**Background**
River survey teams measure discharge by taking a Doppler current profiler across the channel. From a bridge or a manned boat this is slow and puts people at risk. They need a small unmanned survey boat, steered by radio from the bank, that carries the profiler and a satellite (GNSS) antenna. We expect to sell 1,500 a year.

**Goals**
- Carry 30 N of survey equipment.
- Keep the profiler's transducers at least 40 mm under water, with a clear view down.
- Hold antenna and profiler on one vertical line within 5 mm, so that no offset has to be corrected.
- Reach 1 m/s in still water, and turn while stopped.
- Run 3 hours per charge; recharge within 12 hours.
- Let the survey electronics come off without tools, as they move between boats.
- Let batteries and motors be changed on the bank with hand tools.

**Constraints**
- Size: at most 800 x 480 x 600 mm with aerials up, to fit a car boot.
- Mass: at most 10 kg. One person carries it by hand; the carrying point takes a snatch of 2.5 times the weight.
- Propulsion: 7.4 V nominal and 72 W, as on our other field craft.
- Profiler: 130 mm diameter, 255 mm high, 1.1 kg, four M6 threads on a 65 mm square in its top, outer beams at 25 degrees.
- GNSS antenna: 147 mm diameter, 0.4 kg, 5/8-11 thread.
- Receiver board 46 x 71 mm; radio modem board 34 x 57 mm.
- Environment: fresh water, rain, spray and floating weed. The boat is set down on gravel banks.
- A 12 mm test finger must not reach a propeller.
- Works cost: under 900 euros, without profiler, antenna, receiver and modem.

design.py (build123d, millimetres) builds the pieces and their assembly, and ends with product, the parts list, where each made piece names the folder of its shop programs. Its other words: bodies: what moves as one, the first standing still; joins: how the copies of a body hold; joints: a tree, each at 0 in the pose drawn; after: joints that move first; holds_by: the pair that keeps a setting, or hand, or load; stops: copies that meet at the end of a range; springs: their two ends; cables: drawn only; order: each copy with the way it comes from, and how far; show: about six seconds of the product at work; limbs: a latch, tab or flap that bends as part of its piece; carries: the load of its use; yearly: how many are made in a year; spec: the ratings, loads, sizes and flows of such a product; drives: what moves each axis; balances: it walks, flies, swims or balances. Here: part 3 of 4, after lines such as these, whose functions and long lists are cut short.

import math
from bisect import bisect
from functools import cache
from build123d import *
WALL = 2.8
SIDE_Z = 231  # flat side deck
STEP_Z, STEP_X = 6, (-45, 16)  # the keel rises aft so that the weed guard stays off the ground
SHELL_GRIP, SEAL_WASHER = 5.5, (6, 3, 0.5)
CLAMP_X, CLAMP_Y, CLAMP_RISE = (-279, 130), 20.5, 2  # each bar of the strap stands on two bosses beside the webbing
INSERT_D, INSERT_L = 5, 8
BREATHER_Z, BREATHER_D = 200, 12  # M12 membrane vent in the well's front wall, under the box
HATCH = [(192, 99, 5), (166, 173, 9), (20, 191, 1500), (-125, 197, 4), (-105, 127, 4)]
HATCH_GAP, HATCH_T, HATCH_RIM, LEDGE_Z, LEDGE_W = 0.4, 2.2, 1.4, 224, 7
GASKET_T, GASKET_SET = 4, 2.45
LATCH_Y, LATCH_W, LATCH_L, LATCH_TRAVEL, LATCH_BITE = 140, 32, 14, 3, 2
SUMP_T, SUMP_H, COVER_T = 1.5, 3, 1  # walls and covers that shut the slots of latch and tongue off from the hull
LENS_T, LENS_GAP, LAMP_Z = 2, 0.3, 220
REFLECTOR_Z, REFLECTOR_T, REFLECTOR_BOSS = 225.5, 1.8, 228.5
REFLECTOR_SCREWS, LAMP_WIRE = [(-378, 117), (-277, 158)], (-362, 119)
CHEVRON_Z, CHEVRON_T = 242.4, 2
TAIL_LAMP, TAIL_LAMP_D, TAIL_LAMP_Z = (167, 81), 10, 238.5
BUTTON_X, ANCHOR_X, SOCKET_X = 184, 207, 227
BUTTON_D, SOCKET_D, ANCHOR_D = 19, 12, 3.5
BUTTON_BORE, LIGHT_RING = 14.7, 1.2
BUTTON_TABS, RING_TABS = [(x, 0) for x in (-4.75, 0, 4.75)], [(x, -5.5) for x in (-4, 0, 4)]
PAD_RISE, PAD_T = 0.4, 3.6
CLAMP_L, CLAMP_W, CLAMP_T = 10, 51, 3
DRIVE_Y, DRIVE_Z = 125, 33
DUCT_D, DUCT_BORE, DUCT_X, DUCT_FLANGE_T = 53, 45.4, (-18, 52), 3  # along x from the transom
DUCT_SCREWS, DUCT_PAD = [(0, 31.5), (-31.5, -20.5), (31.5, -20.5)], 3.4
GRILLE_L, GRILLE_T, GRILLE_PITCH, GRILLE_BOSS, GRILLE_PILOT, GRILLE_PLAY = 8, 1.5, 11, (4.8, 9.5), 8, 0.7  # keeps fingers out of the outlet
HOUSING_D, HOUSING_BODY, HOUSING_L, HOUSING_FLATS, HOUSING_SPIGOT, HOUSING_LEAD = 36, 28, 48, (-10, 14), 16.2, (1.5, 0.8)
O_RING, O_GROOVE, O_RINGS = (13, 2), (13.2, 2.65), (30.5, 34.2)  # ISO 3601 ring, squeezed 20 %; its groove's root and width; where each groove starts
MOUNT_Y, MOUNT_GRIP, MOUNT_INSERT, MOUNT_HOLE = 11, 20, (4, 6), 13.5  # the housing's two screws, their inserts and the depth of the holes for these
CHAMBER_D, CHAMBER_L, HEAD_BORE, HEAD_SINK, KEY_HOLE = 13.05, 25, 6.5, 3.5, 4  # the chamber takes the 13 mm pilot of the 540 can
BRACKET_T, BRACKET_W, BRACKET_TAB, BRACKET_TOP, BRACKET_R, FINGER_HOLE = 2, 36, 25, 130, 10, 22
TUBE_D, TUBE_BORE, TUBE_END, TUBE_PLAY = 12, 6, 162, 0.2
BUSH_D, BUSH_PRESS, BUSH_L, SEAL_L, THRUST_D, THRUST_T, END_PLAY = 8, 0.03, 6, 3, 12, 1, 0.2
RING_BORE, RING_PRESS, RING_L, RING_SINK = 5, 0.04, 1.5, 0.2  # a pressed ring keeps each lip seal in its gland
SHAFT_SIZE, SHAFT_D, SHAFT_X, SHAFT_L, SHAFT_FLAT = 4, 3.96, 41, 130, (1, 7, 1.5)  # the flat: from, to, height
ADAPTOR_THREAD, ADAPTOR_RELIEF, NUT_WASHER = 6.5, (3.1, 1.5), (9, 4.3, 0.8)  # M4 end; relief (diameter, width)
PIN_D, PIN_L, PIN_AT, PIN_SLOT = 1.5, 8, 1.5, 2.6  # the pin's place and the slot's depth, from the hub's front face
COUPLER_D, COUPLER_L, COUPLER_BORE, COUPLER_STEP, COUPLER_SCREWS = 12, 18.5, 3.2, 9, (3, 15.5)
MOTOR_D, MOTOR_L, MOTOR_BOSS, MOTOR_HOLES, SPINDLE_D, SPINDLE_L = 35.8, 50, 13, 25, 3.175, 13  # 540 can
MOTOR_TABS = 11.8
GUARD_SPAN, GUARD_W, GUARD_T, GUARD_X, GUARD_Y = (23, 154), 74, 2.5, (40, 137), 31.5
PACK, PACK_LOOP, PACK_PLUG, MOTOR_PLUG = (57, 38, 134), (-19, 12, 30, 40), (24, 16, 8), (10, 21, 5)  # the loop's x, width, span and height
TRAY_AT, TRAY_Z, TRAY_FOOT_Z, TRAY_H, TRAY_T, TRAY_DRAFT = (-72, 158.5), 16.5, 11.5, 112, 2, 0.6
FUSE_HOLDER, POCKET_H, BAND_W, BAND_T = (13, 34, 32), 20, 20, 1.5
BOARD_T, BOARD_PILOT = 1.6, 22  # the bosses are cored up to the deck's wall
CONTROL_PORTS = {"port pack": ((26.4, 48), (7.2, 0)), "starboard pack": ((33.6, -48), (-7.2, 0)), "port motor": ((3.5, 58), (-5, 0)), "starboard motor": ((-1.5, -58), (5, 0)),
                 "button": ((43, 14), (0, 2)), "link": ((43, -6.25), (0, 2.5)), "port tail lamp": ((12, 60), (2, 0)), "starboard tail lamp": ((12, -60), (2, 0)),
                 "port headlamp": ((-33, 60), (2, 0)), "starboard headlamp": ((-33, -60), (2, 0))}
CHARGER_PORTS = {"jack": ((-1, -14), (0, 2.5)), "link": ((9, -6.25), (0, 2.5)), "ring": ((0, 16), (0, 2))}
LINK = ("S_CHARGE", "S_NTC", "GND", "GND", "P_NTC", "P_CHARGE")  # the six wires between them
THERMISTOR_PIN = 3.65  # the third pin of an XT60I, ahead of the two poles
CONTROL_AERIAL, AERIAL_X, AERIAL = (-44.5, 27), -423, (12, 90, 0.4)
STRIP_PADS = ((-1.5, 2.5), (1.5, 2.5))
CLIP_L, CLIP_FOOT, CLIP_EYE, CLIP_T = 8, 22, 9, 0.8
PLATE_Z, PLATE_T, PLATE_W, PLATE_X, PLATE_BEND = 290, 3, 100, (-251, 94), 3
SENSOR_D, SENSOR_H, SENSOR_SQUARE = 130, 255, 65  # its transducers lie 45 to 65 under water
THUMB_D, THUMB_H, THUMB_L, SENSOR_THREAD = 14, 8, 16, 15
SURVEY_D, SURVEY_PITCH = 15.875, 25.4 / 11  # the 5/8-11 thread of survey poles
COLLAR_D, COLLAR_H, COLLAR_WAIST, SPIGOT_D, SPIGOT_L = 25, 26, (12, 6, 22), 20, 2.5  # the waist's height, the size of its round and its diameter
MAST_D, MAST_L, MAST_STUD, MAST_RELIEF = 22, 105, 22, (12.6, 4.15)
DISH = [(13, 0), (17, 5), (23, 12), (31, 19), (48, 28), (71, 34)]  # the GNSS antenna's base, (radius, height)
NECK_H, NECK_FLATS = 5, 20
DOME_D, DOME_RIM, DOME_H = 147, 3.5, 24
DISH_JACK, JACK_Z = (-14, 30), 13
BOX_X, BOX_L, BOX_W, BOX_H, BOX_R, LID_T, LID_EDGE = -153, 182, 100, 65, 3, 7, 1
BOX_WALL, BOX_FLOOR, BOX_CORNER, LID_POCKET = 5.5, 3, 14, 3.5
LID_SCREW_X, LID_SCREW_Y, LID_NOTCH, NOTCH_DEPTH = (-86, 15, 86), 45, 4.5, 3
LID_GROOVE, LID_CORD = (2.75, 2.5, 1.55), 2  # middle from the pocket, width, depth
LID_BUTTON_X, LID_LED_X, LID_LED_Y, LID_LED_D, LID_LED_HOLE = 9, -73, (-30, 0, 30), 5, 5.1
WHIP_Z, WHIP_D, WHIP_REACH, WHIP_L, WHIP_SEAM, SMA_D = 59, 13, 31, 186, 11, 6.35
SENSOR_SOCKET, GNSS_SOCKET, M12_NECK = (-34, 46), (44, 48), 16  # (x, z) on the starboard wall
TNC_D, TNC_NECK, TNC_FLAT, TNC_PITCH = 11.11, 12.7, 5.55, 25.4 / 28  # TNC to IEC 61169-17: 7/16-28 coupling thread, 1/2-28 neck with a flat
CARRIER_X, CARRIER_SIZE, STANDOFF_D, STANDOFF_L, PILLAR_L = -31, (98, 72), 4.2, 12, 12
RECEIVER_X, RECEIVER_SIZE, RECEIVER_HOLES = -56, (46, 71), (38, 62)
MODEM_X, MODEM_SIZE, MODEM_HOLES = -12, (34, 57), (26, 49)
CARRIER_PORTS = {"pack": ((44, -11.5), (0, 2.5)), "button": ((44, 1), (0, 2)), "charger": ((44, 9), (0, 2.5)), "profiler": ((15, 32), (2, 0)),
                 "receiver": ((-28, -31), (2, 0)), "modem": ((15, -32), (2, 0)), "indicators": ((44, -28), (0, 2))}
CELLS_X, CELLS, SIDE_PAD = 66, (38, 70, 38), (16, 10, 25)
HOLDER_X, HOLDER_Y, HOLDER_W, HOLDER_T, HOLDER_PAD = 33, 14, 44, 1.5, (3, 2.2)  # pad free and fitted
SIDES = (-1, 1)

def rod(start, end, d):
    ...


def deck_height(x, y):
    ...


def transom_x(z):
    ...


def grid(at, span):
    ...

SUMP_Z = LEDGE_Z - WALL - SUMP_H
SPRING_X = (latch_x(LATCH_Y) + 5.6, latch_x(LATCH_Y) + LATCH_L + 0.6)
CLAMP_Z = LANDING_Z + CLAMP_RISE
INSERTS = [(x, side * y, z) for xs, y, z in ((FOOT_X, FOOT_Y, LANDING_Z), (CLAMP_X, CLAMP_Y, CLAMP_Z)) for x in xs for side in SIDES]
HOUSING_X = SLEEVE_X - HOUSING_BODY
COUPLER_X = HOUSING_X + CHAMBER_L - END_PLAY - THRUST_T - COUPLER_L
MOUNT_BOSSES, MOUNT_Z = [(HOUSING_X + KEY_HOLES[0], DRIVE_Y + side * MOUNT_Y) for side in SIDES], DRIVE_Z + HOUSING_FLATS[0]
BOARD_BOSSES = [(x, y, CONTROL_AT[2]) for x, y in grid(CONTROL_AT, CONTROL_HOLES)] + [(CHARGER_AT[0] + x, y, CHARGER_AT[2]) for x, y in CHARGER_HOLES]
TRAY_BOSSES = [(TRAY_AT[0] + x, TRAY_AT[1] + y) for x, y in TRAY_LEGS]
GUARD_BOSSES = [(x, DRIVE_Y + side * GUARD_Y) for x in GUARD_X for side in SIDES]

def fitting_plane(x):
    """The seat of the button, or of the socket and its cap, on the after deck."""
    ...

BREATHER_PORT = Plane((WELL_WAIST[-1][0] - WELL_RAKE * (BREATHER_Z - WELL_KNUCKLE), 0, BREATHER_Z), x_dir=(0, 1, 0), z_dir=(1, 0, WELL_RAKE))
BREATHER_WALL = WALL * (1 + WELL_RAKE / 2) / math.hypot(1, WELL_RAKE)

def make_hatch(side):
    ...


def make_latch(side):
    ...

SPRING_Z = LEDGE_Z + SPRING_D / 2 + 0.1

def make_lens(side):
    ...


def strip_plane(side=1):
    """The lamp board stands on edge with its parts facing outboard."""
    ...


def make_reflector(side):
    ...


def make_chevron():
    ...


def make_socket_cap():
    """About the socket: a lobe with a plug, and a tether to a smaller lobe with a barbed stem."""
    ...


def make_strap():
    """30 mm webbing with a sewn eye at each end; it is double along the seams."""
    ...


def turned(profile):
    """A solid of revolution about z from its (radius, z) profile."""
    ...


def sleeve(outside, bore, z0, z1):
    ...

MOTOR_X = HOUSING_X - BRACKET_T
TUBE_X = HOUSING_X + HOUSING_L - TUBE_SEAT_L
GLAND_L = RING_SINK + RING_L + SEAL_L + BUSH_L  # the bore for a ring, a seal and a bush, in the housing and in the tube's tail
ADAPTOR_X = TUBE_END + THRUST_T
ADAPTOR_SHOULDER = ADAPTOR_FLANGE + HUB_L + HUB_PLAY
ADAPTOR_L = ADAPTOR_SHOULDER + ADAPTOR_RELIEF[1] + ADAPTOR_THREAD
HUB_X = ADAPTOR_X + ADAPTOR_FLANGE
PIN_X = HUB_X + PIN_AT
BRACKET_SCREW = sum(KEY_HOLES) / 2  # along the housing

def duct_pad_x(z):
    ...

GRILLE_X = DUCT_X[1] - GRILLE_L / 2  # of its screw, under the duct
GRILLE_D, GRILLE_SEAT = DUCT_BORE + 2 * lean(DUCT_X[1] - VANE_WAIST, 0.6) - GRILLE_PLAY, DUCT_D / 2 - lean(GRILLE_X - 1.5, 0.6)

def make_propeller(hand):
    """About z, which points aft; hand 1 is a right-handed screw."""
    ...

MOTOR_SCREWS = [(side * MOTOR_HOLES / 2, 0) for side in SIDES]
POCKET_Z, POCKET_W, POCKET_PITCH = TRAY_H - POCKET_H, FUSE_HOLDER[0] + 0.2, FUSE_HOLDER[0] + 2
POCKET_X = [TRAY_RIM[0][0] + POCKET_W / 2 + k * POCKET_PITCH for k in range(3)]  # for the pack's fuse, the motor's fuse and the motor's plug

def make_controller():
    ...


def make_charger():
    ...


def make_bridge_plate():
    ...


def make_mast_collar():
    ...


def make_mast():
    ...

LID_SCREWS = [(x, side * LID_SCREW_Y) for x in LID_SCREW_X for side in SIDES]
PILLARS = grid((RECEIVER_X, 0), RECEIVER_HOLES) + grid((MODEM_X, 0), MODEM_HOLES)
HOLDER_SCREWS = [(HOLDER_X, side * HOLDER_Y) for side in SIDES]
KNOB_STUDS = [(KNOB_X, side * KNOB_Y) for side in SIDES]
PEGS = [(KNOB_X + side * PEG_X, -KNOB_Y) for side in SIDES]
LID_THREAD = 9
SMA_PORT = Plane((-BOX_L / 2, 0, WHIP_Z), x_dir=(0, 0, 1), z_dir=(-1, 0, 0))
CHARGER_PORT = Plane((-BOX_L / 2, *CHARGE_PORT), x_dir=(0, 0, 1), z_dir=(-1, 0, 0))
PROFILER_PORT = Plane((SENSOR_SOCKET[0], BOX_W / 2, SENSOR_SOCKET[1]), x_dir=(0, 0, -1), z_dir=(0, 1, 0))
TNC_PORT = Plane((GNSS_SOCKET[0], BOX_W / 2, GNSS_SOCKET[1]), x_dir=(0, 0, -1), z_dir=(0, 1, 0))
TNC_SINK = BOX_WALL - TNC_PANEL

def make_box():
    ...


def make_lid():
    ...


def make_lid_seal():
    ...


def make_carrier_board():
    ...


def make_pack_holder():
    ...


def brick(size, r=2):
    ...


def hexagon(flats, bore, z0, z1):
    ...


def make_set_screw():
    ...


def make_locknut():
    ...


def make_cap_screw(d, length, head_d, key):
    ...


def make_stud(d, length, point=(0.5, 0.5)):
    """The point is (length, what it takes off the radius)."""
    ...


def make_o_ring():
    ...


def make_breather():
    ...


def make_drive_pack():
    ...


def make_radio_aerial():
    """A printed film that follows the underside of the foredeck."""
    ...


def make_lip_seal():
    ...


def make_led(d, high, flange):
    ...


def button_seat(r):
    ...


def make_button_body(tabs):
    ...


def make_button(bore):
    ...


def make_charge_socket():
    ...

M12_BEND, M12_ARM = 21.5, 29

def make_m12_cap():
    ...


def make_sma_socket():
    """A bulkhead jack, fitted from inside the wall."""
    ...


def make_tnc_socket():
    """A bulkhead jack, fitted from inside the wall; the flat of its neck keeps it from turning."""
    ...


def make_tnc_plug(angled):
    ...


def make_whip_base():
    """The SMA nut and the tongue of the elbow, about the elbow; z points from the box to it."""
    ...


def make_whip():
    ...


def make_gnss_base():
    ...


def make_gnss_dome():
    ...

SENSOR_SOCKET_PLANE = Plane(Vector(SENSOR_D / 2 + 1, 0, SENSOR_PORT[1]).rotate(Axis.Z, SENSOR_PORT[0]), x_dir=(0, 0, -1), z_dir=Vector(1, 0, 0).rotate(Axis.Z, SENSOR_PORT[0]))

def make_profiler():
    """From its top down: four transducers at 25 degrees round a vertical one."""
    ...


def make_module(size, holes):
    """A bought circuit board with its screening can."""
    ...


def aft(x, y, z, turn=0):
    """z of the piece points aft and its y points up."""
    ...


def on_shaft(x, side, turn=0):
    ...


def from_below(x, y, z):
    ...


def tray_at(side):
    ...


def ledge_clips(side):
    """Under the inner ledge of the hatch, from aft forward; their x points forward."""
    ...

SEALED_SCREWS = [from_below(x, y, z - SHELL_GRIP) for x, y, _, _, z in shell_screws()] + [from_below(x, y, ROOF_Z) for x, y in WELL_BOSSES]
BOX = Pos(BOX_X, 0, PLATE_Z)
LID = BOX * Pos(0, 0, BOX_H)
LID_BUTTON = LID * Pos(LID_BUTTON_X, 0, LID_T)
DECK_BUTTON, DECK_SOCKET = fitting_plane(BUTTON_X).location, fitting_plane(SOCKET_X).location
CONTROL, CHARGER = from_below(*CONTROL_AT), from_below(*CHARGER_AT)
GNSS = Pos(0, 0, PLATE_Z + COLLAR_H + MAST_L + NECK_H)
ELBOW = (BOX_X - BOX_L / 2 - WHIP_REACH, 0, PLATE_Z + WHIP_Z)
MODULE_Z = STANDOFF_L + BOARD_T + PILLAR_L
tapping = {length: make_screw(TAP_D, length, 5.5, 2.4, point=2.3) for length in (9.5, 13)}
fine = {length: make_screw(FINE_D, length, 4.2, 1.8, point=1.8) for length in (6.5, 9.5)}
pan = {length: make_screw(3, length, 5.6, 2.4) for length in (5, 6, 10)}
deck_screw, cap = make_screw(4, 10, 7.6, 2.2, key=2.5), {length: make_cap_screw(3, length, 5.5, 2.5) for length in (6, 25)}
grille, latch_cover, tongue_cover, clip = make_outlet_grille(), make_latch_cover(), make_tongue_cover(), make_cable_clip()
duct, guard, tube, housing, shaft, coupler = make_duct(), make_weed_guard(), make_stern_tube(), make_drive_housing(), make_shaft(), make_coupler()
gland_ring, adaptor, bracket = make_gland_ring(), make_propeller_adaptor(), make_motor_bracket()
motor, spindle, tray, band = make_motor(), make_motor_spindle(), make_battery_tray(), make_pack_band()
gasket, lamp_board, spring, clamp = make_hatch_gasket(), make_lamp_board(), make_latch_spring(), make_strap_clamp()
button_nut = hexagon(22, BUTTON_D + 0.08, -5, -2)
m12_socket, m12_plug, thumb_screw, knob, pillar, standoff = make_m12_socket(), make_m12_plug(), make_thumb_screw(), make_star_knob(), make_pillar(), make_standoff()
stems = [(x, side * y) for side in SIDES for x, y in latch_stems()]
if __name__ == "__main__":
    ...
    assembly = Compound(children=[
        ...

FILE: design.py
        *[place * Pos(0, 0, SEAL_WASHER[2]) * tapping[13] for place in SEALED_SCREWS],  # Shell screw
        Pos(0, 0, 0) * make_hatch(-1),  # Port hatch-1
        Pos(0, 0, 0) * make_hatch(1),  # Starboard hatch-1
        *[place * gasket for place in (from_below(0, 0, LEDGE_Z + GASKET_T), Pos(0, 0, LEDGE_Z))],  # Hatch gasket
        Pos(0, 0, 0) * make_latch(-1),  # Port latch-1
        Pos(0, 0, 0) * make_latch(1),  # Starboard latch-1
        *[aft(SPRING_X[0], side * LATCH_Y, SPRING_Z) * spring for side in SIDES],  # Latch spring
        *[from_below(x, y, LEDGE_Z - WALL - 0.2) * sleeve(6, 2.7, 0, 0.5) for x, y in stems],  # Latch washer
        *[from_below(x, y, LEDGE_Z - WALL - 0.7) * fine[6.5] for x, y in stems],  # Latch screw
        *[place * latch_cover for place in (from_below(0, 0, SUMP_Z), Pos(0, 0, SUMP_Z - COVER_T))],  # Latch cover
        *[place * tongue_cover for place in (from_below(0, 0, LEDGE_Z - WALL), Pos(0, 0, LEDGE_Z - WALL - COVER_T))],  # Tongue cover
        Pos(0, 0, 0) * make_lens(-1),  # Port lens-1
        Pos(0, 0, 0) * make_lens(1),  # Starboard lens-1
        Pos(0, 0, 0) * make_reflector(-1),  # Port reflector-1
        Pos(0, 0, 0) * make_reflector(1),  # Starboard reflector-1
        *[from_below(x, side * y, LAMP_Z - WALL) * fine[9.5] for side in SIDES for x, y in REFLECTOR_SCREWS],  # Reflector screw
        *[strip_plane(side).location * lamp_board for side in SIDES],  # Lamp board
        *[Pos(TAIL_LAMP[0], side * TAIL_LAMP[1], TAIL_LAMP_Z) * make_led(TAIL_LAMP_D, 14, 11.4) for side in SIDES],  # Tail lamp
        Pos(0, 0, CHEVRON_Z) * make_chevron(),  # Chevron-1
        DECK_BUTTON * make_button_body(BUTTON_TABS + RING_TABS),  # Lit switch body-1
        DECK_BUTTON * button_seat(BUTTON_BORE / 2 - LIGHT_RING),  # Lit switch ring-1
        DECK_BUTTON * make_button(BUTTON_BORE - 2 * LIGHT_RING),  # Lit switch button-1
        DECK_BUTTON * Pos(0, 0, 2 - PAD_T) * button_nut,  # Lit switch nut-1
        DECK_SOCKET * make_charge_socket(),  # Charge socket-1
        DECK_SOCKET * Location((0, 0, -PAD_T), (0, 0, 30)) * hexagon(14, SOCKET_D, -4.3, 0),  # Charge socket nut-1
        DECK_SOCKET * make_socket_cap(),  # Socket cap-1
        BREATHER_PORT.location * make_breather(),  # Breather-1
        BREATHER_PORT.location * hexagon(16, BREATHER_D, -BREATHER_WALL - 4, -BREATHER_WALL),  # Breather nut-1
        *[Pos(x, y, z) * sleeve(INSERT_D, 4, -INSERT_L, 0) for x, y, z in INSERTS],  # Deck insert
        Pos(0, 0, 0) * make_strap(),  # Strap-1
        *[Pos(x, 0, CLAMP_Z) * clamp for x in CLAMP_X],  # Strap clamp
        *[Pos(x, y, z + (CLAMP_T if x in CLAMP_X else PLATE_T)) * deck_screw for x, y, z in INSERTS],  # Deck screw

        *[on_shaft(TUBE_X, side) * tube for side in SIDES],  # Stern tube
        *[on_shaft(HOUSING_X, side) * housing for side in SIDES],  # Drive housing
        *[on_shaft(HOUSING_X + z + O_GROOVE[1] / 2, side) * make_o_ring() for side in SIDES for z in O_RINGS],  # Drive seal

        *[Pos(x, side * y, MOUNT_Z) * sleeve(MOUNT_INSERT[0], 3, -MOUNT_INSERT[1], 0) for side in SIDES for x, y in MOUNT_BOSSES],  # Drive insert
        *[Pos(x, side * y, MOUNT_Z + MOUNT_GRIP) * cap[25] for side in SIDES for x, y in MOUNT_BOSSES],  # Drive screw
        *[on_shaft(x, side) * sleeve(BUSH_D + BUSH_PRESS, SHAFT_SIZE, 0, BUSH_L) for side in SIDES for x in (HOUSING_X + CHAMBER_L + GLAND_L - BUSH_L, TUBE_END - GLAND_L)],  # Bush
        *[on_shaft(x, side) * make_lip_seal() for side in SIDES for x in (HOUSING_X + CHAMBER_L + RING_SINK + RING_L, TUBE_END - GLAND_L + BUSH_L)],  # Lip seal
        *[on_shaft(x, side) * Rot(turn, 0, 0) * gland_ring for side in SIDES for x, turn in ((HOUSING_X + CHAMBER_L + RING_SINK, 0), (TUBE_END - RING_SINK, 180))],  # Gland ring
        *[on_shaft(x, side) * sleeve(THRUST_D, 4.3, 0, THRUST_T) for side in SIDES for x in (COUPLER_X + COUPLER_L, TUBE_END)],  # Thrust washer
        *[on_shaft(SHAFT_X, side) * shaft for side in SIDES],  # Shaft
        *[on_shaft(ADAPTOR_X, side) * adaptor for side in SIDES],  # Propeller adaptor
        *[Location((PIN_X, side * DRIVE_Y + PIN_L / 2, DRIVE_Z), (90, 0, 0)) * rod((0, 0, 0), (0, 0, PIN_L), PIN_D) for side in SIDES],  # Drive pin
        on_shaft(HUB_X, -1) * make_propeller(-1),  # Port propeller-1
        on_shaft(HUB_X, 1) * make_propeller(1),  # Starboard propeller-1
        *[on_shaft(ADAPTOR_X + ADAPTOR_SHOULDER, side) * sleeve(*NUT_WASHER[:2], 0, NUT_WASHER[2]) for side in SIDES],  # Propeller washer
        *[on_shaft(ADAPTOR_X + ADAPTOR_SHOULDER + NUT_WASHER[2], side) * make_locknut() for side in SIDES],  # Propeller nut
        *[on_shaft(COUPLER_X, side) * coupler for side in SIDES],  # Coupler
        *[Pos(COUPLER_X + x, side * DRIVE_Y, DRIVE_Z + tip + 4) * make_set_screw() for side in SIDES for x, tip in zip(COUPLER_SCREWS, (SPINDLE_D / 2, SHAFT_FLAT[2]))],  # Set screw
        *[on_shaft(MOTOR_X, side) * motor for side in SIDES],  # Motor
        *[on_shaft(MOTOR_X, side) * spindle for side in SIDES],  # Motor spindle
        *[Pos(HOUSING_X, side * DRIVE_Y, DRIVE_Z) * bracket for side in SIDES],  # Motor bracket
        *[aft(HOUSING_X, side * DRIVE_Y + y, DRIVE_Z + z) * cap[6] for side in SIDES for y, z in MOTOR_SCREWS],  # Motor screw
        *[Pos(HOUSING_X + BRACKET_SCREW, side * DRIVE_Y, DRIVE_Z + HOUSING_FLATS[1] + BRACKET_T) * make_cap_screw(4, 8, 7, 3) for side in SIDES],  # Bracket screw
        *[Pos(transom_x(DRIVE_Z), side * DRIVE_Y, DRIVE_Z) * duct for side in SIDES],  # Duct
        *[aft(transom_x(DRIVE_Z) + duct_pad_x(z), side * DRIVE_Y + y, DRIVE_Z + z) * tapping[9.5] for side in SIDES for y, z in DUCT_SCREWS],  # Duct screw
        *[aft(transom_x(DRIVE_Z) + DUCT_X[1], side * DRIVE_Y, DRIVE_Z - GRILLE_PLAY / 2 + 0.02) * grille for side in SIDES],  # Outlet grille
        *[from_below(transom_x(DRIVE_Z) + GRILLE_X, side * DRIVE_Y, DRIVE_Z - GRILLE_SEAT) * fine[9.5] for side in SIDES],  # Grille screw
        *[Pos(0, side * DRIVE_Y, STEP_Z - GUARD_T) * guard for side in SIDES],  # Weed guard
        *[from_below(x, side * y, STEP_Z - GUARD_T) * tapping[9.5] for side in SIDES for x, y in GUARD_BOSSES],  # Guard screw

        *[tray_at(side) * tray for side in SIDES],  # Battery tray
        *[Pos(x, side * y, TRAY_FOOT_Z + TRAY_T) * tapping[9.5] for side in SIDES for x, y in TRAY_BOSSES],  # Tray screw
        *[tray_at(side) * Pos(0, 0, TRAY_T) * make_drive_pack() for side in SIDES],  # Drive pack
        *[tray_at(side) * band for side in SIDES],  # Pack band
        *[tray_at(side) * Pos(0, 0, TRAY_T + PACK[2] + BAND_T) * brick(PACK_PLUG, 1.5) for side in SIDES],  # Pack plug
        *[tray_at(side) * Pos(POCKET_X[0], 0, POCKET_Z) * brick(FUSE_HOLDER) for side in SIDES],  # Fuse holder
        *[tray_at(side) * Pos(POCKET_X[1], 0, POCKET_Z) * brick(FUSE_HOLDER) for side in SIDES],  # Motor fuse holder
        *[tray_at(side) * Pos(POCKET_X[2], 0, POCKET_Z) * brick(MOTOR_PLUG, 1) for side in SIDES],  # Motor plug
        *[place * clip for side in SIDES for place in ledge_clips(side)],  # Deck clip
        CONTROL * make_controller(),  # Controller-1
        CHARGER * make_charger(),  # Charger-1
        Pos(0, 0, 0) * make_radio_aerial(),  # Radio aerial-1
        *[from_below(x, y, z - BOARD_T) * tapping[9.5] for x, y, z in BOARD_BOSSES],  # Controller screw

        Pos(0, 0, PLATE_Z) * make_bridge_plate(),  # Bridge plate-1
        Pos(0, 0, PLATE_Z) * make_mast_collar(),  # Mast collar-1
        Pos(0, 0, PLATE_Z + COLLAR_H) * make_mast(),  # Mast-1
        GNSS * make_gnss_base(),  # GNSS base-1
        GNSS * Pos(0, 0, DISH[-1][1]) * turned([(0, 0), (DISH[-1][0], 0), (DOME_D / 2, 1.5), (DOME_D / 2, DOME_RIM), (0, DOME_RIM)]),  # GNSS rim-1
        GNSS * Pos(0, 0, DISH[-1][1] + DOME_RIM) * make_gnss_dome(),  # GNSS dome-1
        GNSS * from_below(*DISH_JACK, JACK_Z) * make_tnc_plug(False),  # Antenna plug-1
        Pos(0, 0, PLATE_Z - PLATE_T) * make_profiler(),  # Profiler-1
        *[Pos(x, y, PLATE_Z) * thumb_screw for x, y in grid((0, 0), (SENSOR_SQUARE, SENSOR_SQUARE))],  # Thumb screw
        *[place * m12_plug for place in (SENSOR_SOCKET_PLANE.location, BOX * PROFILER_PORT.location)],  # Profiler plug

        BOX * make_box(),  # Box-1
        LID * make_lid(),  # Lid-1
        LID * Pos(0, 0, -LID_GROOVE[2]) * make_lid_seal(),  # Lid seal-1
        *[LID * Pos(x, y, LID_T - NOTCH_DEPTH) * pan[10] for x, y in LID_SCREWS],  # Lid screw
        *[LID * Pos(LID_LED_X, y, LID_POCKET) * make_led(LID_LED_D, 4.6, 5.8) for y in LID_LED_Y],  # Indicator
        LID_BUTTON * make_button_body(BUTTON_TABS),  # Switch body-1
        LID_BUTTON * make_button(BUTTON_BORE),  # Switch button-1
        LID_BUTTON * Pos(0, 0, 2 + LID_POCKET - LID_T) * button_nut,  # Switch nut-1
        *[BOX * from_below(x, y, BOX_FLOOR) * make_stud(6, 16) for x, y in KNOB_STUDS],  # Knob stud
        *[BOX * from_below(x, y, BOX_FLOOR) * make_stud(4, 30, (4, 1.4)) for x, y in PEGS],  # Locating stud
        *[BOX * from_below(x, y, -PLATE_T) * knob for x, y in KNOB_STUDS],  # Star knob
        *[BOX * Pos(x, y, 0) * standoff for x, y in PILLARS + HOLDER_SCREWS],  # Standoff
        BOX * Pos(CARRIER_X, 0, STANDOFF_L) * make_carrier_board(),  # Carrier board-1
        *[BOX * Pos(x, y, STANDOFF_L + BOARD_T) * pillar for x, y in PILLARS],  # Pillar
        BOX * Pos(RECEIVER_X, 0, MODULE_Z) * make_module(RECEIVER_SIZE, RECEIVER_HOLES),  # GNSS receiver-1
        BOX * Pos(MODEM_X, 0, MODULE_Z) * make_module(MODEM_SIZE, MODEM_HOLES),  # Radio modem-1
        *[BOX * Pos(x, y, MODULE_Z + BOARD_T) * pan[6] for x, y in PILLARS],  # Module screw
        BOX * Pos(CELLS_X, 0, BOX_FLOOR) * brick(CELLS, 4),  # Survey pack-1
        BOX * Pos(CELLS_X - 3, 0, BOX_FLOOR + CELLS[2]) * brick((22, HOLDER_W - 4, HOLDER_PAD[0]), 0),  # Pack pad-1
        *[BOX * Pos(CELLS_X - 3, side * (BOX_W / 2 - BOX_WALL - SIDE_PAD[1] / 2), BOX_FLOOR + 6) * brick(SIDE_PAD, 0) for side in SIDES],  # Side pad
        BOX * make_pack_holder(),  # Pack holder-1
        *[BOX * Pos(x, y, STANDOFF_L + HOLDER_T) * pan[5] for x, y in HOLDER_SCREWS],  # Holder screw
        BOX * PROFILER_PORT.location * m12_socket,  # Box socket-1
        BOX * CHARGER_PORT.location * m12_socket,  # Box charge socket-1
        BOX * CHARGER_PORT.location * make_m12_cap(),  # Box socket cap-1
        BOX * TNC_PORT.location * make_tnc_socket(),  # TNC socket-1
        BOX * TNC_PORT.location * hexagon(16, TNC_NECK, -TNC_SINK, 3 - TNC_SINK),  # TNC nut-1
        BOX * TNC_PORT.location * Pos(0, 0, 3) * make_tnc_plug(True),  # Receiver plug-1
        BOX * SMA_PORT.location * make_sma_socket(),  # SMA socket-1
        BOX * SMA_PORT.location * hexagon(8, SMA_D, 0, 2),  # SMA nut-1
        Location(ELBOW, (0, -90, 0)) * make_whip_base(),  # Whip base-1
        Pos(ELBOW) * make_whip(),  # Whip-1
    ])


# ================================================================ product
def made(name, material, finish, **more):
    return {name: {"folder": name.lower().replace(" ", "_"), "material": material, "finish": finish, **more}}


def bought(name, what, material, finish, grams, *threads, **more):
    return {name: {"bought": what, "material": material, "finish": finish, "grams": grams, **({"threads": list(threads)} if threads else {}), **more}}


def standard(what, *names, finish="stainless steel", **more):
    return {name: {"bought": what, "finish": finish, **more} for name in names}


def thread(male, d, pitch, start, end):
    start, end = ([0, 0, v] if isinstance(v, (int, float)) else list(v) for v in (start, end))
    return {"male": male, "d": d, "pitch": pitch, "from": start, "to": end}


def copies(name, *numbers):
    """Copies by number; a single number n gives the first n."""
    return [f"{name}-{k}" for k in (range(1, numbers[0] + 1) if len(numbers) == 1 else numbers)]


ORANGE, BLACK = "#f2861e plastic", "#26272a plastic"
HANDS = (("Port", -1, 1), ("Starboard", 1, 2))  # name, side, number of the copy
MOTOR, SWITCH = "small brushed DC motor 540, 12 V, 15000 rpm, with 100 nF suppression capacitors", "panel push button 19 mm, latching, flush, 5 A"
LIT_SWITCH = "panel push button 19 mm, latching, flush, 5 A, ring lit red and green, common anode, 2 V 10 mA"
SOCKET, ANTENNA = "sealed DC charging jack 5.5 x 2.5 with M12 neck and nut, 24 V 5 A", "GNSS survey antenna L1/L2, 147 mm, 5/8-11 mount, TNC"
WHIP, SMA, TNC = "900 MHz whip antenna with SMA plug and friction hinge", "SMA bulkhead jack with pigtail", "TNC bulkhead jack with pigtail"
BREATHER = "membrane vent M12 x 1.5 with seal and nut, IP68, 4 L/min at 7 kPa"
SENSOR_PORT_IN_PROFILER = SENSOR_SOCKET_PLANE.origin - Vector(0, 0, PLATE_Z - PLATE_T)

PIECES = {
    **made("Hull", "ABS", BLACK), **made("Deck", "ABS", ORANGE),
    **{k: v for name, _, _ in HANDS for k, v in {
        **made(f"{name} hatch", "ABS", ORANGE), **made(f"{name} latch", "acetal (POM)", "black plastic"), **made(f"{name} lens", "PC", "clear"),
        **made(f"{name} reflector", "ABS", "chrome"), **made(f"{name} propeller", "PA6-GF30", "black plastic")}.items()},
    **made("Latch cover", "PC", "black plastic"), **made("Tongue cover", "PC", "black plastic"), **made("Outlet grille", "ABS", "black plastic"),
    **made("Hatch gasket", "foam", "black rubber"), **made("Latch spring", "stainless steel 304", "stainless steel"),
    **made("Lamp board", "FR4", "white plastic"), **made("Chevron", "PC", "black plastic"), **made("Socket cap", "silicone", "#9a9da0 rubber"),
    **made("Strap clamp", "aluminium 5052-H32", "black paint"),
    **made("Stern tube", "aluminium 6061-T6", "aluminium"), **made("Motor bracket", "aluminium 5052-H32", "aluminium"),
    **made("Drive housing", "aluminium 6061-T6", "aluminium", threads=[thread(False, 4, 0.7, (0, HOUSING_FLATS[1], BRACKET_SCREW), (0, CHAMBER_D / 2, BRACKET_SCREW))]),
    **made("Shaft", "stainless steel 316", "stainless steel"), **made("Gland ring", "stainless steel 316", "stainless steel"),
    **made("Propeller adaptor", "stainless steel 316", "stainless steel", threads=[thread(True, 4, 0.7, ADAPTOR_L - ADAPTOR_THREAD, ADAPTOR_L)]),
    **made("Duct", "ABS", "black plastic"), **made("Weed guard", "ABS", "black plastic"), **made("Battery tray", "ABS", "black plastic"),
    **made("Controller", "FR4", "green plastic"), **made("Charger", "FR4", "green plastic"), **made("Carrier board", "FR4", "green plastic"),
    **made("Bridge plate", "aluminium 5052-H32", "aluminium"),
    **made("Mast collar", "aluminium 6061-T6", "aluminium", threads=[thread(False, SURVEY_D, SURVEY_PITCH, COLLAR_H, -SPIGOT_L)]),
    **made("Mast", "aluminium 6061-T6", "aluminium", threads=[thread(True, SURVEY_D, SURVEY_PITCH, -MAST_RELIEF[1], -MAST_STUD), thread(True, SURVEY_D, SURVEY_PITCH, MAST_L + MAST_RELIEF[1], MAST_L + MAST_STUD)]),
    **made("Box", "aluminium 6061-T6", "aluminium", threads=[*(thread(False, 3, 0.5, (x, y, BOX_H), (x, y, BOX_H - LID_THREAD)) for x, y in LID_SCREWS),
                                                             *(thread(False, M12_NECK, 1.5, port.origin, port.offset(-BOX_WALL).origin) for port in (CHARGER_PORT, PROFILER_PORT))]),
    **made("Lid", "aluminium 6061-T6", "aluminium"), **made("Pack holder", "aluminium 5052-H32", "aluminium"),

    **standard("TAPPING 2.9x13", "Shell screw"), **standard("TAPPING 2.9x9.5", "Duct screw", "Guard screw", "Tray screw", "Controller screw"),
    **standard("TAPPING 2.2x6.5", "Latch screw"), **standard("TAPPING 2.2x9.5", "Reflector screw", "Grille screw"), **standard("ISO7089 M2.5", "Latch washer"), **standard("ISO7089 M4", "Propeller washer"),
    **standard("ISO4762 M3x6", "Motor screw"), **standard("ISO4762 M3x25", "Drive screw"), **standard("ISO4762 M4x8", "Bracket screw"),
    **standard("INSERT M3x6", "Drive insert", finish="brass"), **standard("ORING 13x2", "Drive seal", finish="black rubber"),
    **standard("ISO7045 M3x5", "Holder screw"), **standard("ISO7045 M3x6", "Module screw"), **standard("ISO7045 M3x10", "Lid screw"),
    **standard("ISO7380 M4x10", "Deck screw", finish="blackened stainless steel", material="stainless steel 304"), **standard("INSERT M4x8", "Deck insert", finish="brass"),
    **standard("ISO4026 M3x4", "Set screw"), **standard("ISO10511 M4", "Propeller nut"), **standard("ISO2338 1.5x8", "Drive pin"),
    **standard("STUD M6x16", "Knob stud"), **standard("STUD M4x30", "Locating stud"),
    **bought("Standoff", "sealed blind clinch standoff M3 x 12, tapped 5 deep", "zinc steel", "zinc steel", 1.1, thread(False, 3, 0.5, STANDOFF_L, STANDOFF_L - 5)),
    **bought("Pillar", "brass board pillar M3 x 12 with 6 mm stud", "brass", "brass", 2.7, thread(True, 3, 0.5, 0, -6), thread(False, 3, 0.5, PILLAR_L, PILLAR_L - 6)),
    **bought("Thumb screw", "knurled thumb screw M6 x 16, plastic head 14 x 8", "stainless steel 304", "black plastic", 5, thread(True, 6, 1, 0, -THUMB_L)),
    **bought("Star knob", "star knob 32, M6 threaded bush, DIN 6336", "PA6-GF30", "black plastic", 11, thread(False, 6, 1, 0, 12)),
    **bought("Rim seal", "closed-cell EPDM foam strip 3 x 3, spliced to a ring", "foam", "black rubber", 4),
    **bought("Well seal", "closed-cell EPDM foam strip 3 x 3, spliced to a short ring", "foam", "black rubber", 2),
    **bought("Seal washer", "nylon sealing washer 3 x 6 x 0.5", "PA6", "white plastic", 0.01),
    **bought("Lid seal", "silicone O-ring cord 2, spliced to a ring", "silicone", "white rubber", 2),
    **bought("Strap", "polyester webbing strap 30 x 1.4 with a box-stitched eye at each end, 2 kN", "fabric", "black fabric", 26),
    **bought("Pack band", "hook-and-loop strap 20 x 450", "fabric", "black fabric", 8),
    **bought("Pack plug", "XT60I plug and socket with signal pin, mated, 30 A", "PA6", "yellow plastic", 7),
    **bought("Motor plug", "XT30 plug and socket, mated, 15 A", "PA6", "yellow plastic", 2),
    **bought("Deck clip", "self-adhesive cable clip for bundles to 9", "PA6", "white plastic", 0.5),
    **bought("Breather", BREATHER, "PA6", "black plastic", 2.5, thread(True, BREATHER_D, 1.5, 0, -10)),
    **bought("Breather nut", BREATHER, "PA6", "black plastic", 0.5, thread(False, BREATHER_D, 1.5, -BREATHER_WALL, -BREATHER_WALL - 4)),
    **bought("Pack pad", "self-adhesive foam pad 22 x 40 x 3", "foam", "black rubber", 0.4),
    **bought("Side pad", "self-adhesive foam block 16 x 25 x 10", "foam", "black rubber", 0.6),
    **bought("Bush", "sintered bronze bush 4 x 8 x 6", "sintered bronze", "bronze", 1.5),
    **bought("Lip seal", "rotary shaft seal 4 x 8 x 3, nbr", "rubber NBR", "black rubber", 0.2),
    **bought("Thrust washer", "carbon-filled ptfe washer M4, 4.3 x 12 x 1", "PTFE", "dark grey plastic", 0.2),
    **bought("Coupler", "flexible beam coupling 12 x 18.5, bores 3.2 and 4, 0.4 N m, takes 0.1 mm and 2 degrees", "aluminium 7075-T6", "aluminium", 4,
             *(thread(False, 3, 0.5, (0, COUPLER_D / 2, z), (0, 0, z)) for z in COUPLER_SCREWS)),
    **bought("Motor", MOTOR, "steel", "zinc steel", 158, *(thread(False, 3, 0.5, (side * MOTOR_HOLES / 2, 0, 0), (side * MOTOR_HOLES / 2, 0, -4.5)) for side in SIDES)),
    **bought("Motor spindle", MOTOR, "steel", "steel", 1),
    **bought("Drive pack", "lithium-ion battery pack 7.4 V 18 Ah, 2S6P 18650, with protection board, thermistor, XT60I lead and lifting loop", "PVC", "blue plastic", 590),
    **bought("Fuse holder", "splash-proof in-line blade fuse holder with 15 A fuse", "PVC", "black plastic", 14),
    **bought("Motor fuse holder", "splash-proof in-line blade fuse holder with 7.5 A fuse", "PVC", "black plastic", 14),
    **bought("Survey pack", "lithium-ion battery pack 14.8 V 3.4 Ah, 4S1P 18650, with protection board, fuse and thermistor", "PVC", "blue plastic", 200),
    **bought("Radio aerial", "433 MHz self-adhesive flexible dipole 90 x 12 with coaxial tail and U.FL plug", "PET", "black plastic", 1.5),
    **bought("Tail lamp", "LED 10 mm, red, 2 V 20 mA", "epoxy", "#c0202a plastic", 1.2),
    **bought("Indicator", "LED 5 mm, low dome, smoked lens, 2 V 5 mA", "epoxy", "dark grey plastic", 0.3),
    **bought("Switch body", SWITCH, "stainless steel 304", "stainless steel", 21.6, thread(True, BUTTON_D, 1, 0, -16)),
    **bought("Switch button", SWITCH, "stainless steel 304", "stainless steel", 3.6),
    **bought("Switch nut", SWITCH, "brass", "nickel", 4.2, thread(False, BUTTON_D, 1, -2, -5)),
    **bought("Lit switch body", LIT_SWITCH, "stainless steel 304", "stainless steel", 21.6, thread(True, BUTTON_D, 1, 0, -16)),
    **bought("Lit switch ring", LIT_SWITCH, "PC", "#6f7f90 plastic", 0.3), **bought("Lit switch button", LIT_SWITCH, "stainless steel 304", "stainless steel", 2.6),
    **bought("Lit switch nut", LIT_SWITCH, "brass", "nickel", 4.2, thread(False, BUTTON_D, 1, -2, -5)),
    **bought("Charge socket", SOCKET, "PA6-GF30", "black plastic", 2.6, thread(True, SOCKET_D, 1, 0, -14)),
    **bought("Charge socket nut", SOCKET, "brass", "nickel", 2.1, thread(False, SOCKET_D, 1, 0, -4.3)),
    **bought("Profiler", "five-beam Doppler current profiler, 130 mm, 12 to 18 V 3 W, RS-232", "acetal (POM)", "#d9dad8 plastic", 1100,
             *(thread(False, 6, 1, (x, y, 0), (x, y, -SENSOR_THREAD)) for x, y in grid((0, 0), (SENSOR_SQUARE, SENSOR_SQUARE))),
             thread(False, 12, 1, SENSOR_PORT_IN_PROFILER + SENSOR_SOCKET_PLANE.z_dir * 4, SENSOR_PORT_IN_PROFILER - SENSOR_SOCKET_PLANE.z_dir * 5)),
    **bought("GNSS base", ANTENNA, "aluminium A380", "#77787c paint", 260, thread(False, SURVEY_D, SURVEY_PITCH, -NECK_H, MAST_STUD + 2 - NECK_H), thread(True, TNC_D, TNC_PITCH, (*DISH_JACK, JACK_Z - 8), (*DISH_JACK, JACK_Z))),
    **bought("GNSS rim", ANTENNA, "ASA", "dark grey plastic", 20), **bought("GNSS dome", ANTENNA, "ASA", "white plastic", 120),
    **bought("GNSS receiver", "GNSS RTK receiver board 46 x 71, 5 V 1.8 W, 3.3 V serial port", "FR4", "green plastic", 30),
    **bought("Radio modem", "900 MHz radio modem board 34 x 57, 5 V 2 W, 3.3 V serial port", "FR4", "blue plastic", 20),
    **bought("Antenna plug", "TNC cable plug, straight, with boot", "brass", "black rubber", 12, thread(False, TNC_D, TNC_PITCH, 0, 8)),
    **bought("Receiver plug", "TNC cable plug, angled", "brass", "nickel", 16, thread(False, TNC_D, TNC_PITCH, 0, 8)),
    **bought("TNC socket", TNC, "brass", "nickel", 16, thread(True, TNC_NECK, TNC_PITCH, -BOX_WALL, 2), thread(True, TNC_D, TNC_PITCH, 2, 11)),
    **bought("TNC nut", TNC, "brass", "nickel", 2.4, thread(False, TNC_NECK, TNC_PITCH, -TNC_SINK, 3 - TNC_SINK)),
    **bought("SMA socket", SMA, "brass", "gold", 4, thread(True, SMA_D, 0.7, -BOX_WALL, 9)), **bought("SMA nut", SMA, "brass", "gold", 0.5, thread(False, SMA_D, 0.7, 0, 2)),
    **bought("Box socket", "circular connector M12 A, 8 pins, panel, front mount, 30 V, 2 A", "brass", "nickel", 21, thread(True, M12_NECK, 1.5, 0, -15), thread(False, 12, 1, 4, -5)),
    **bought("Box charge socket", "circular connector M12 B, 5 pins, panel, front mount, 60 V, 4 A", "brass", "nickel", 21, thread(True, M12_NECK, 1.5, 0, -15), thread(False, 12, 1, 4, -5)),
    **bought("Box socket cap", "sealing cap for M12 sockets", "PA6", "black plastic", 2.5, thread(True, 12, 1, 4, -4.5)),
    **bought("Profiler plug", "overmoulded angled M12 plug, A-coded, 8 pins, 30 V 2 A", "PA6", "black plastic", 23, thread(True, 12, 1, 4, -4.5)),
    **bought("Whip base", WHIP, "ABS", "black plastic", 7, thread(False, SMA_D, 0.7, 3 - WHIP_REACH, 9 - WHIP_REACH)), **bought("Whip", WHIP, "ABS", "black plastic", 18),
}


def lead(d, finish, *points):
    points = [Vector(p) for p in points]
    ways = [(b - a).normalized() for a, b in zip([points[0]] + points, points[1:] + [points[-1]])]
    return {"d": d, "finish": finish, "through": [["hull", [round(v, 2) for v in p], [round(v, 3) for v in way]] for p, way in zip(points, ways)]}


def twin(d, starts, route, ends, apart=(0, 0, 1)):
    """A red and a black wire side by side along a route."""
    return [lead(d, colour, start, *(Vector(p) + Vector(apart) * (way * d * 0.55) for p in route), end) for colour, way, start, end in zip(("red rubber", "black rubber"), SIDES, starts, ends)]


def spot(place, *point):
    return (place * Pos(point)).position


def pins(place, port, count=2):
    (x, y), (dx, dy) = port
    return [spot(place, x + k * dx, y + k * dy, BOARD_T + 0.5) for k in range(count)]


def lane(side, number):
    """One of the nine places in the harness, as (x, y, z) from its middle."""
    return Vector(0, side * (number % 3 - 1), 1 - number // 3) * (CLIP_EYE / 3 - 0.05)


def harness(side, clips):
    """The middle of the harness from the last so many clips under the ledge, forward round the well."""
    eyes = [spot(clip, end * (CLIP_L / 2 + 2), 0, CLIP_T + CLIP_EYE / 2) for clip in ledge_clips(side)[-clips:] for end in SIDES]
    return eyes + [Vector(x, side * y, z) for x, y, z in ((-130, 124, 211), (-180, 114, 206), (-232, 90, 204))]

def boat_wiring():
    wires, red, black = [], "red rubber", "black rubber"

    def run(d, colour, side, number, clips, first, last, shift=(0, 0, 0)):
        return lead(d, colour, *first, *(p + lane(side, number) + shift for p in harness(side, clips)), *last)

    def plugged(pin, *way):
        """The last of a lead that goes up into its socket."""
        return [pin + Vector(way) + (0, 0, -18), pin + (0, 0, -9), pin]

    for name, s, _ in HANDS:
        name, top = name.lower(), TRAY_T + PACK[2]
        side = lambda *points: [(x, s * y, z) for x, y, z in points]
        on_tray = lambda *points: [spot(tray_at(s), x, s * y, z) for x, y, z in points]
        (pack_fuse, motor_fuse, motor_plug), end, plug_z, fuse_z = POCKET_X, PACK_PLUG[0] / 2, top + BAND_T + PACK_PLUG[2] / 2, POCKET_Z + FUSE_HOLDER[2]

        # The pack's three leads; those of the boat have slack for the plug and the fuses to be lifted out of the hatch.
        minus, plus = pins(CONTROL, CONTROL_PORTS[f"{name} pack"])
        thermistor = (minus + plus) / 2 + (0, s * THERMISTOR_PIN, 0)
        into = lambda pin: [Vector(pin.X + 14, s * 90, 216), Vector(pin.X, s * 80, pin.Z - 3), Vector(pin.X, s * 66, pin.Z - 3), pin]
        wires += [lead(d, colour, *on_tray((-end - 14, y, top), (-end - 8, y, plug_z), (-end, y, plug_z))) for d, colour, y in ((2.8, red, 3.6), (2.8, black, -3.6), (1.1, "white rubber", 0))]
        wires += [lead(2.8, red, *on_tray((end, 3.6, plug_z), (end + 14, 6, plug_z + 4), (pack_fuse - 2, 10, plug_z + 26), (pack_fuse + 6, 14, plug_z + 16), (pack_fuse, 10, fuse_z + 8), (pack_fuse, 10, fuse_z))),
                  run(2.8, red, s, 8, 1, on_tray((pack_fuse, -10, fuse_z), (pack_fuse, -10, fuse_z + 12), (pack_fuse + 6, -20, 160), (30, -31, 184), (12, -31, 195)), into(plus)),
                  run(2.8, black, s, 5, 1, on_tray((end, -3.6, plug_z), (end + 14, -4, plug_z + 4), (46, -6, 168), (40, -24, 188), (12, -31, 198)), into(minus)),
                  run(1.1, "white rubber", s, 2, 1, on_tray((end, 0, plug_z), (end + 14, 0, plug_z + 4), (48, -2, 170), (41, -22, 191), (12, -31, 201)), into(thermistor))]

        # The motor's pair, through its plug and its fuse. Its 320 mm tails hang in a bight, so that the plug is mated above the deck.
        poles, plug_end = pins(CONTROL, CONTROL_PORTS[f"{name} motor"]), MOTOR_PLUG[1] / 2
        for colour, way, number, pole in zip((red, black), SIDES, (7, 6), poles):
            x, z = motor_plug + way * 2.5, POCKET_Z + MOTOR_PLUG[2] / 2
            tab = Vector(MOTOR_X - MOTOR_L - 5, s * (DRIVE_Y + way * MOTOR_TABS), DRIVE_Z)
            bight = side(*((u, y + way * 1.4, v) for u, y, v in ((-31, 120, 68), (-29, 113, 112), (-17, 108, 134), (-4, 108, 118), (2, 110, 78), (14, 114, 62), (26, 120, 76), (22, 125, 104))))
            wires.append(lead(2.4, colour, tab, tab + (1, -s * 2, 14), *bight, *on_tray((x + 6, -30, TRAY_H), (x, -24, TRAY_H + 8), (x, -17, TRAY_H + 7), (x, -14.5, z + 8), (x, -plug_end, z))))
            rising = on_tray((x, plug_end, z), (x, 14.5, z + 8), (x, 14, fuse_z + 6))
            if colour == red:
                wires.append(lead(2.4, red, *rising, *on_tray((x - 5, 12, fuse_z + 18), (motor_fuse, 10, fuse_z + 9), (motor_fuse, 10, fuse_z))))
                rising = on_tray((motor_fuse, -10, fuse_z), (motor_fuse, -10, fuse_z + 12))
            wires.append(run(2.4, colour, s, number, 1, [*rising, *on_tray((58 + way * 6, -20, 162), (34, -36 - way * 1.5, 184), (12, -35 - way * 1.5, 195))], [*side((-285, 76 + way * 1.5, 202)), *plugged(pole, 6, s * 6, 0)]))

        wires += twin(1.3, [spot(strip_plane(s).location, x, y, BOARD_T) for x, y in STRIP_PADS],
                      side((*LAMP_WIRE, REFLECTOR_Z + 0.5), (*LAMP_WIRE, LAMP_Z - 6), (-360, 100, 200), (-357, 70, 203), (-356, 60, 215)), pins(CONTROL, CONTROL_PORTS[f"{name} headlamp"]), (1, 0, 0))
        for colour, way, number, pin in zip((red, black), SIDES, (1, 4), pins(CONTROL, CONTROL_PORTS[f"{name} tail lamp"])):
            lamp = side((TAIL_LAMP[0], TAIL_LAMP[1] + way * 1.27, TAIL_LAMP_Z - 6), (165, 87 + way, 221), (151, 103, 217 - way * 1.4))
            wires.append(run(1.3, colour, s, number, 3, lamp, plugged(pin, 14, s * 10, 0)))

    def from_stern(d, colour, s, number, start, pin, rise, shift=(0, 0, 0)):
        first = [start, start + (-6, s * 10, -6), (160, s * 62, 205 + rise), (149, s * 99, 216 + rise)]
        return run(d, colour, s, number, 3, first, [(-256, s * 56, 207 + rise), *plugged(pin, 0, s * 10, 0)], shift)

    for colour, way, number, y, pin in zip((red, black), SIDES, (0, 3), (0, -4), pins(CHARGER, CHARGER_PORTS["jack"])):
        wires.append(from_stern(1.8, colour, 1, number, spot(DECK_SOCKET, 0, y, -18), pin, -way * 1.4))
    for colour, way, tab, pin in zip((red, black), SIDES, BUTTON_TABS, pins(CONTROL, CONTROL_PORTS["button"])):
        wires.append(from_stern(1.3, colour, -1, 0, spot(DECK_BUTTON, *tab, -36), pin, 2.2 + way * 0.7, (0, way * 0.7, 0)))
    for k, (colour, tab, pin) in enumerate(zip(("white rubber", "green rubber", red), RING_TABS, pins(CHARGER, CHARGER_PORTS["ring"], 3))):
        wires.append(from_stern(1.1, colour, -1, 3, spot(DECK_BUTTON, *tab, -36), pin, -1.2 * k, Vector(0, 0, 0.7).rotate(Axis.X, 120 * k)))
    for net, a, b in zip(LINK, pins(CONTROL, CONTROL_PORTS["link"], len(LINK)), pins(CHARGER, CHARGER_PORTS["link"], len(LINK))):
        wires.append(lead(1.6, red if "CHARGE" in net else black if net == "GND" else "white rubber", a, a + (0, 0, -10), a + (12, 0, -18), b + (-3, 0, -22), b + (0, 0, -10), b))
    aerial, film = spot(CONTROL, *CONTROL_AERIAL, BOARD_T), deck_height(AERIAL_X, 0) - WALL - AERIAL[2] - 0.7
    return wires + [lead(1.3, "grey rubber", aerial, aerial + (-5, 0, -3), (-392, -18, 223), (AERIAL_X + 12, -3, film - 4), (AERIAL_X, 0, film))]


def survey_wiring():
    carrier, inside = BOX * Pos(CARRIER_X, 0, STANDOFF_L), lambda *points: [spot(BOX, *p) for p in points]
    port = lambda name, count=2: pins(carrier, CARRIER_PORTS[name], count)
    module = MODULE_Z + BOARD_T
    wires = [lead(5, "black rubber", spot(GNSS, *DISH_JACK, JACK_Z - 38), (-14, 32, 385), (-14, 40, 345), (-17, 52, 312), (-25, 64, 283), (-42, 61, 276.5), (-66, 58, 278), (-92, 66, 282), (-106, 72, 298),
                  spot(BOX * TNC_PORT.location, 22, 0, 20.5)),
             lead(5.5, "black rubber", spot(SENSOR_SOCKET_PLANE.location, M12_ARM, 0, M12_BEND), (-66, 62, 208), (-73, 58, 186), (-86, 54, 169), (-113, 50, 164), (-147, 46, 168), (-178, 40, 180),
                  (-202, 36, 198), (-219, 36, 222), (-219, 44, 250), (-200, 63, 274), (-187, 71, 292), spot(BOX * PROFILER_PORT.location, M12_ARM, 0, M12_BEND))]
    wires += twin(1.6, inside((CELLS_X - CELLS[0] / 2, -30, 26), (CELLS_X - CELLS[0] / 2, -26, 26)), inside((34, -27, 28), (17, -13, 26)), port("pack"))
    wires.append(lead(1.1, "white rubber", *inside((CELLS_X - CELLS[0] / 2, -23, 26), (34, -24, 28), (18, -9, 26)), port("pack", 3)[2]))  # the pack's thermistor
    # The lid's leads are 150 mm long or more, and are plugged in abaft the modem with the lid lying beside the box.
    wires += twin(1.3, [spot(LID_BUTTON, x, 0, -36) for x in (0, 4.75)], inside((18, 0, 31), (30, 6, 36), (38, 10, 50), (62, 18, 56), (76, 4, 56), (62, -10, 56), (38, -8, 48), (28, -3, 29), (15, 2, 24)), port("button"))
    wires += twin(1.6, [spot(BOX * CHARGER_PORT.location, 0, y, -19) for y in (-2, 2)], inside((-55, -16, 48), (-15, 14, 42), (8, 16, 34), (13, 12, 24)), port("charger"))
    wires += [lead(1.1, colour, spot(BOX * PROFILER_PORT.location, 0, k * 1.4 - 2.1, -19), *inside((-30 + k * 1.4, 26, 41), (-18 + k * 1.6, 32, 30)), pin)
              for k, (colour, pin) in enumerate(zip(("red rubber", "black rubber", "white rubber", "green rubber"), port("profiler", 4)))]
    for name, x, y in (("receiver", RECEIVER_X, -RECEIVER_SIZE[1] / 2), ("modem", MODEM_X, -MODEM_SIZE[1] / 2)):
        wires += [lead(1.1, colour, pin, pin + (0, -2, 6), Vector(pin.X, y - 5, PLATE_Z + MODULE_Z), Vector(pin.X, y - 2, PLATE_Z + module + 3), Vector(pin.X, y + 3, PLATE_Z + module + 0.5))
                  for colour, pin in zip(("red rubber", "black rubber", "white rubber", "green rubber"), port(name, 4))]
    for k, y in enumerate(LID_LED_Y):
        wires += twin(1, [spot(LID, LID_LED_X, y + way * 1.27, LID_POCKET - 6) for way in SIDES], inside((-66, y * 0.7 - 6, 58), (-50, k * 4 - 30, 58), (-10, k * 4 - 36, 58), (22, k * 4 - 36, 56), (30, k * 4 - 32, 44), (18, k * 4 - 27, 34), (13, k * 4 - 27, 24)),
                      port("indicators", 6)[2 * k:2 * k + 2], (0, 1, 0))
    wires += [lead(2.5, "black rubber", spot(BOX * TNC_PORT.location, 0, 0, -BOX_WALL - 9), *inside((37, 25, 50), (-10, 20, 52), (-42, 14, 42), (-50, 12, module + 4.5))),
              lead(2.5, "black rubber", spot(BOX * SMA_PORT.location, 0, 0, -BOX_WALL - 9), *inside((-60, 0, 56), (-28, -8, 42), (-16, -10, module + 4.5)))]
    return wires


def put(names, way=(0, 0, 1), travel=40, **more):
    return {"put": [names] if isinstance(names, str) else names, "from": [round(v, 4) for v in way], "travel": travel, **more}


def group(name, *steps):
    return {"group": name, "steps": list(steps)}


AFT, FORWARD, BELOW = (1, 0, 0), (-1, 0, 0), (0, 0, -1)
HATCH_SWING = 14.5  # a hatch tips up on its tongue this far, and is then drawn out aft
HATCH_HINGE = {side: {"at": [HATCH[4][0], side * HATCH[4][1], SIDE_Z - WALL], "axis": [round(v, 4) for v in Vector(side * (HATCH[4][0] - HATCH[3][0]), HATCH[4][1] - HATCH[3][1]).normalized()]} for side in SIDES}


def numbers(n, count):
    """The copies' numbers on side n, where each side has so many."""
    return range((n - 1) * count + 1, n * count + 1)


def drive_steps(name, side, n):
    """The drive unit is built on the bench, its tube two thirds full of grease, and a feeler sets the end play. It goes in from inside with its O-rings greased.
    The motor follows on heat paste, by the way that it also takes through the open hatch."""
    front, tail = numbers(n, 2)
    return [group(f"{name} drive", {"put": [f"Drive housing-{n}"]}, put(copies("Drive seal", front, tail), AFT, 25), put(f"Stern tube-{n}", AFT, 15),
                  put(f"Bush-{front}", FORWARD, 40), put(f"Lip seal-{front}", FORWARD, 35), put(f"Gland ring-{front}", FORWARD, 30),
                  put(f"Bush-{tail}", AFT, 15), put(f"Lip seal-{tail}", AFT, 10), put(f"Gland ring-{tail}", AFT, 10),
                  group(f"{name} shaft", {"put": [f"Shaft-{n}"]}, put(f"Propeller adaptor-{n}", AFT, 12), put(f"Drive pin-{n}", (0, 1, 0), 12), put(f"Thrust washer-{tail}", FORWARD, 130)),
                  put(f"@{name} shaft", AFT, 135), put(f"Thrust washer-{front}", FORWARD, 30), put(f"Coupler-{n}", FORWARD, 30), put(f"Set screw-{tail}", travel=20)),
            put(copies("Drive insert", front, tail), travel=200), {"put": [f"@{name} drive"], "path": [[-145, 0, 0], [0, 0, 220]]}, put(copies("Drive screw", front, tail), travel=200),
            put(f"Battery tray-{n}", travel=210), put(copies("Tray screw", *numbers(n, 4)), travel=130),
            group(f"{name} motor", {"put": [f"Motor bracket-{n}"]}, put([f"Motor-{n}", f"Motor spindle-{n}"], FORWARD, 20), put(copies("Motor screw", front, tail), AFT, 35)),
            {"put": [f"@{name} motor"], "path": [[-12, 0, 0], [0, 0, 45], [55, 0, 0], [0, side * 24, 0], [0, 0, 190]]},
            put(f"Bracket screw-{n}", travel=200), put(f"Set screw-{front}", travel=200)]


def stern_steps(name, n):
    return [put(f"Duct-{n}", AFT, 90), put(copies("Duct screw", *numbers(n, 3)), AFT, 20), put(f"{name} propeller-1", AFT, 55), put(f"Propeller washer-{n}", AFT, 40), put(f"Propeller nut-{n}", AFT, 40),
            put(f"Outlet grille-{n}", AFT, 15), put(f"Grille screw-{n}", BELOW, 15), put(f"Weed guard-{n}", BELOW), put(copies("Guard screw", *numbers(n, 4)), BELOW, 15)]


def bay_steps(n):
    """Each of these also goes straight up through the open hatch."""
    return [put([f"Fuse holder-{n}", f"Motor fuse holder-{n}", f"Motor plug-{n}"], travel=130), put(f"Drive pack-{n}", travel=220),
            {"put": [f"Pack band-{n}"], "in_place": "wound"}, put(f"Pack plug-{n}", travel=85)]


BUTTON_WAY, SOCKET_WAY = fitting_plane(BUTTON_X).z_dir, fitting_plane(SOCKET_X).z_dir
ORDER = [
    {"put": ["Hull-1"]}, *(step for hand in HANDS for step in drive_steps(*hand)), *bay_steps(1), *bay_steps(2), put("Rim seal-1", travel=15), put("Well seal-1", travel=80),
    # The deck is wired complete on the bench; only its pack and motor leads join it to the hull, and they are plugged through the hatches once the shell is shut.
    group("deck", {"put": ["Deck-1"]}, put(copies("Deck insert", 8), travel=25), put(["Port reflector-1", "Starboard reflector-1"]), put(copies("Reflector screw", 4), BELOW, 20),
          put(copies("Lamp board", 2)), put(["Port lens-1", "Starboard lens-1"]), put(copies("Tail lamp", 2), BELOW), put("Chevron-1", travel=10),
          put(["Lit switch body-1", "Lit switch ring-1", "Lit switch button-1"], BUTTON_WAY, 45), put("Lit switch nut-1", -BUTTON_WAY, 45),
          put("Charge socket-1", SOCKET_WAY, 25), put("Charge socket nut-1", -SOCKET_WAY, 25),
          put("Socket cap-1", SOCKET_WAY, 20), put("Breather-1", BREATHER_PORT.z_dir, 15), put("Breather nut-1", -BREATHER_PORT.z_dir, 15), put(copies("Hatch gasket", 2), travel=15),
          *({"put": [f"{name} hatch-1"], "turn": {**HATCH_HINGE[side], "angle": 4}, "path": [[8, -0.4 * side, 0.6], [0, 0, 30]]} for name, side, _ in HANDS),
          put(copies("Latch spring", 2), travel=12), put(["Port latch-1", "Starboard latch-1"], travel=15), put(copies("Latch washer", 4), BELOW, 15), put(copies("Latch screw", 4), BELOW, 15),
          put(copies("Latch cover", 2) + copies("Tongue cover", 2) + copies("Deck clip", 6), BELOW, 15), put(["Radio aerial-1", "Controller-1", "Charger-1"], BELOW), put(copies("Controller screw", 6), BELOW, 15)),
    put("@deck", travel=100),
    # The shell screws take a PH1 driver with a 250 mm blade.
    *(step for k in range(1, len(SEALED_SCREWS) + 1) for step in (group(f"screw {k}", {"put": [f"Shell screw-{k}"]}, put(f"Seal washer-{k}", travel=15)), put(f"@screw {k}", BELOW, 225))),
    *stern_steps("Port", 1), *stern_steps("Starboard", 2),
    group("bridge", {"put": ["Bridge plate-1"]}, put("Mast collar-1", travel=10), put("Profiler-1", BELOW), put(copies("Thumb screw", 4), travel=20), put("Profiler plug-1", SENSOR_SOCKET_PLANE.z_dir, 15)),
    put("@bridge", travel=250), put(copies("Deck screw", 1, 2, 3, 4), travel=15),
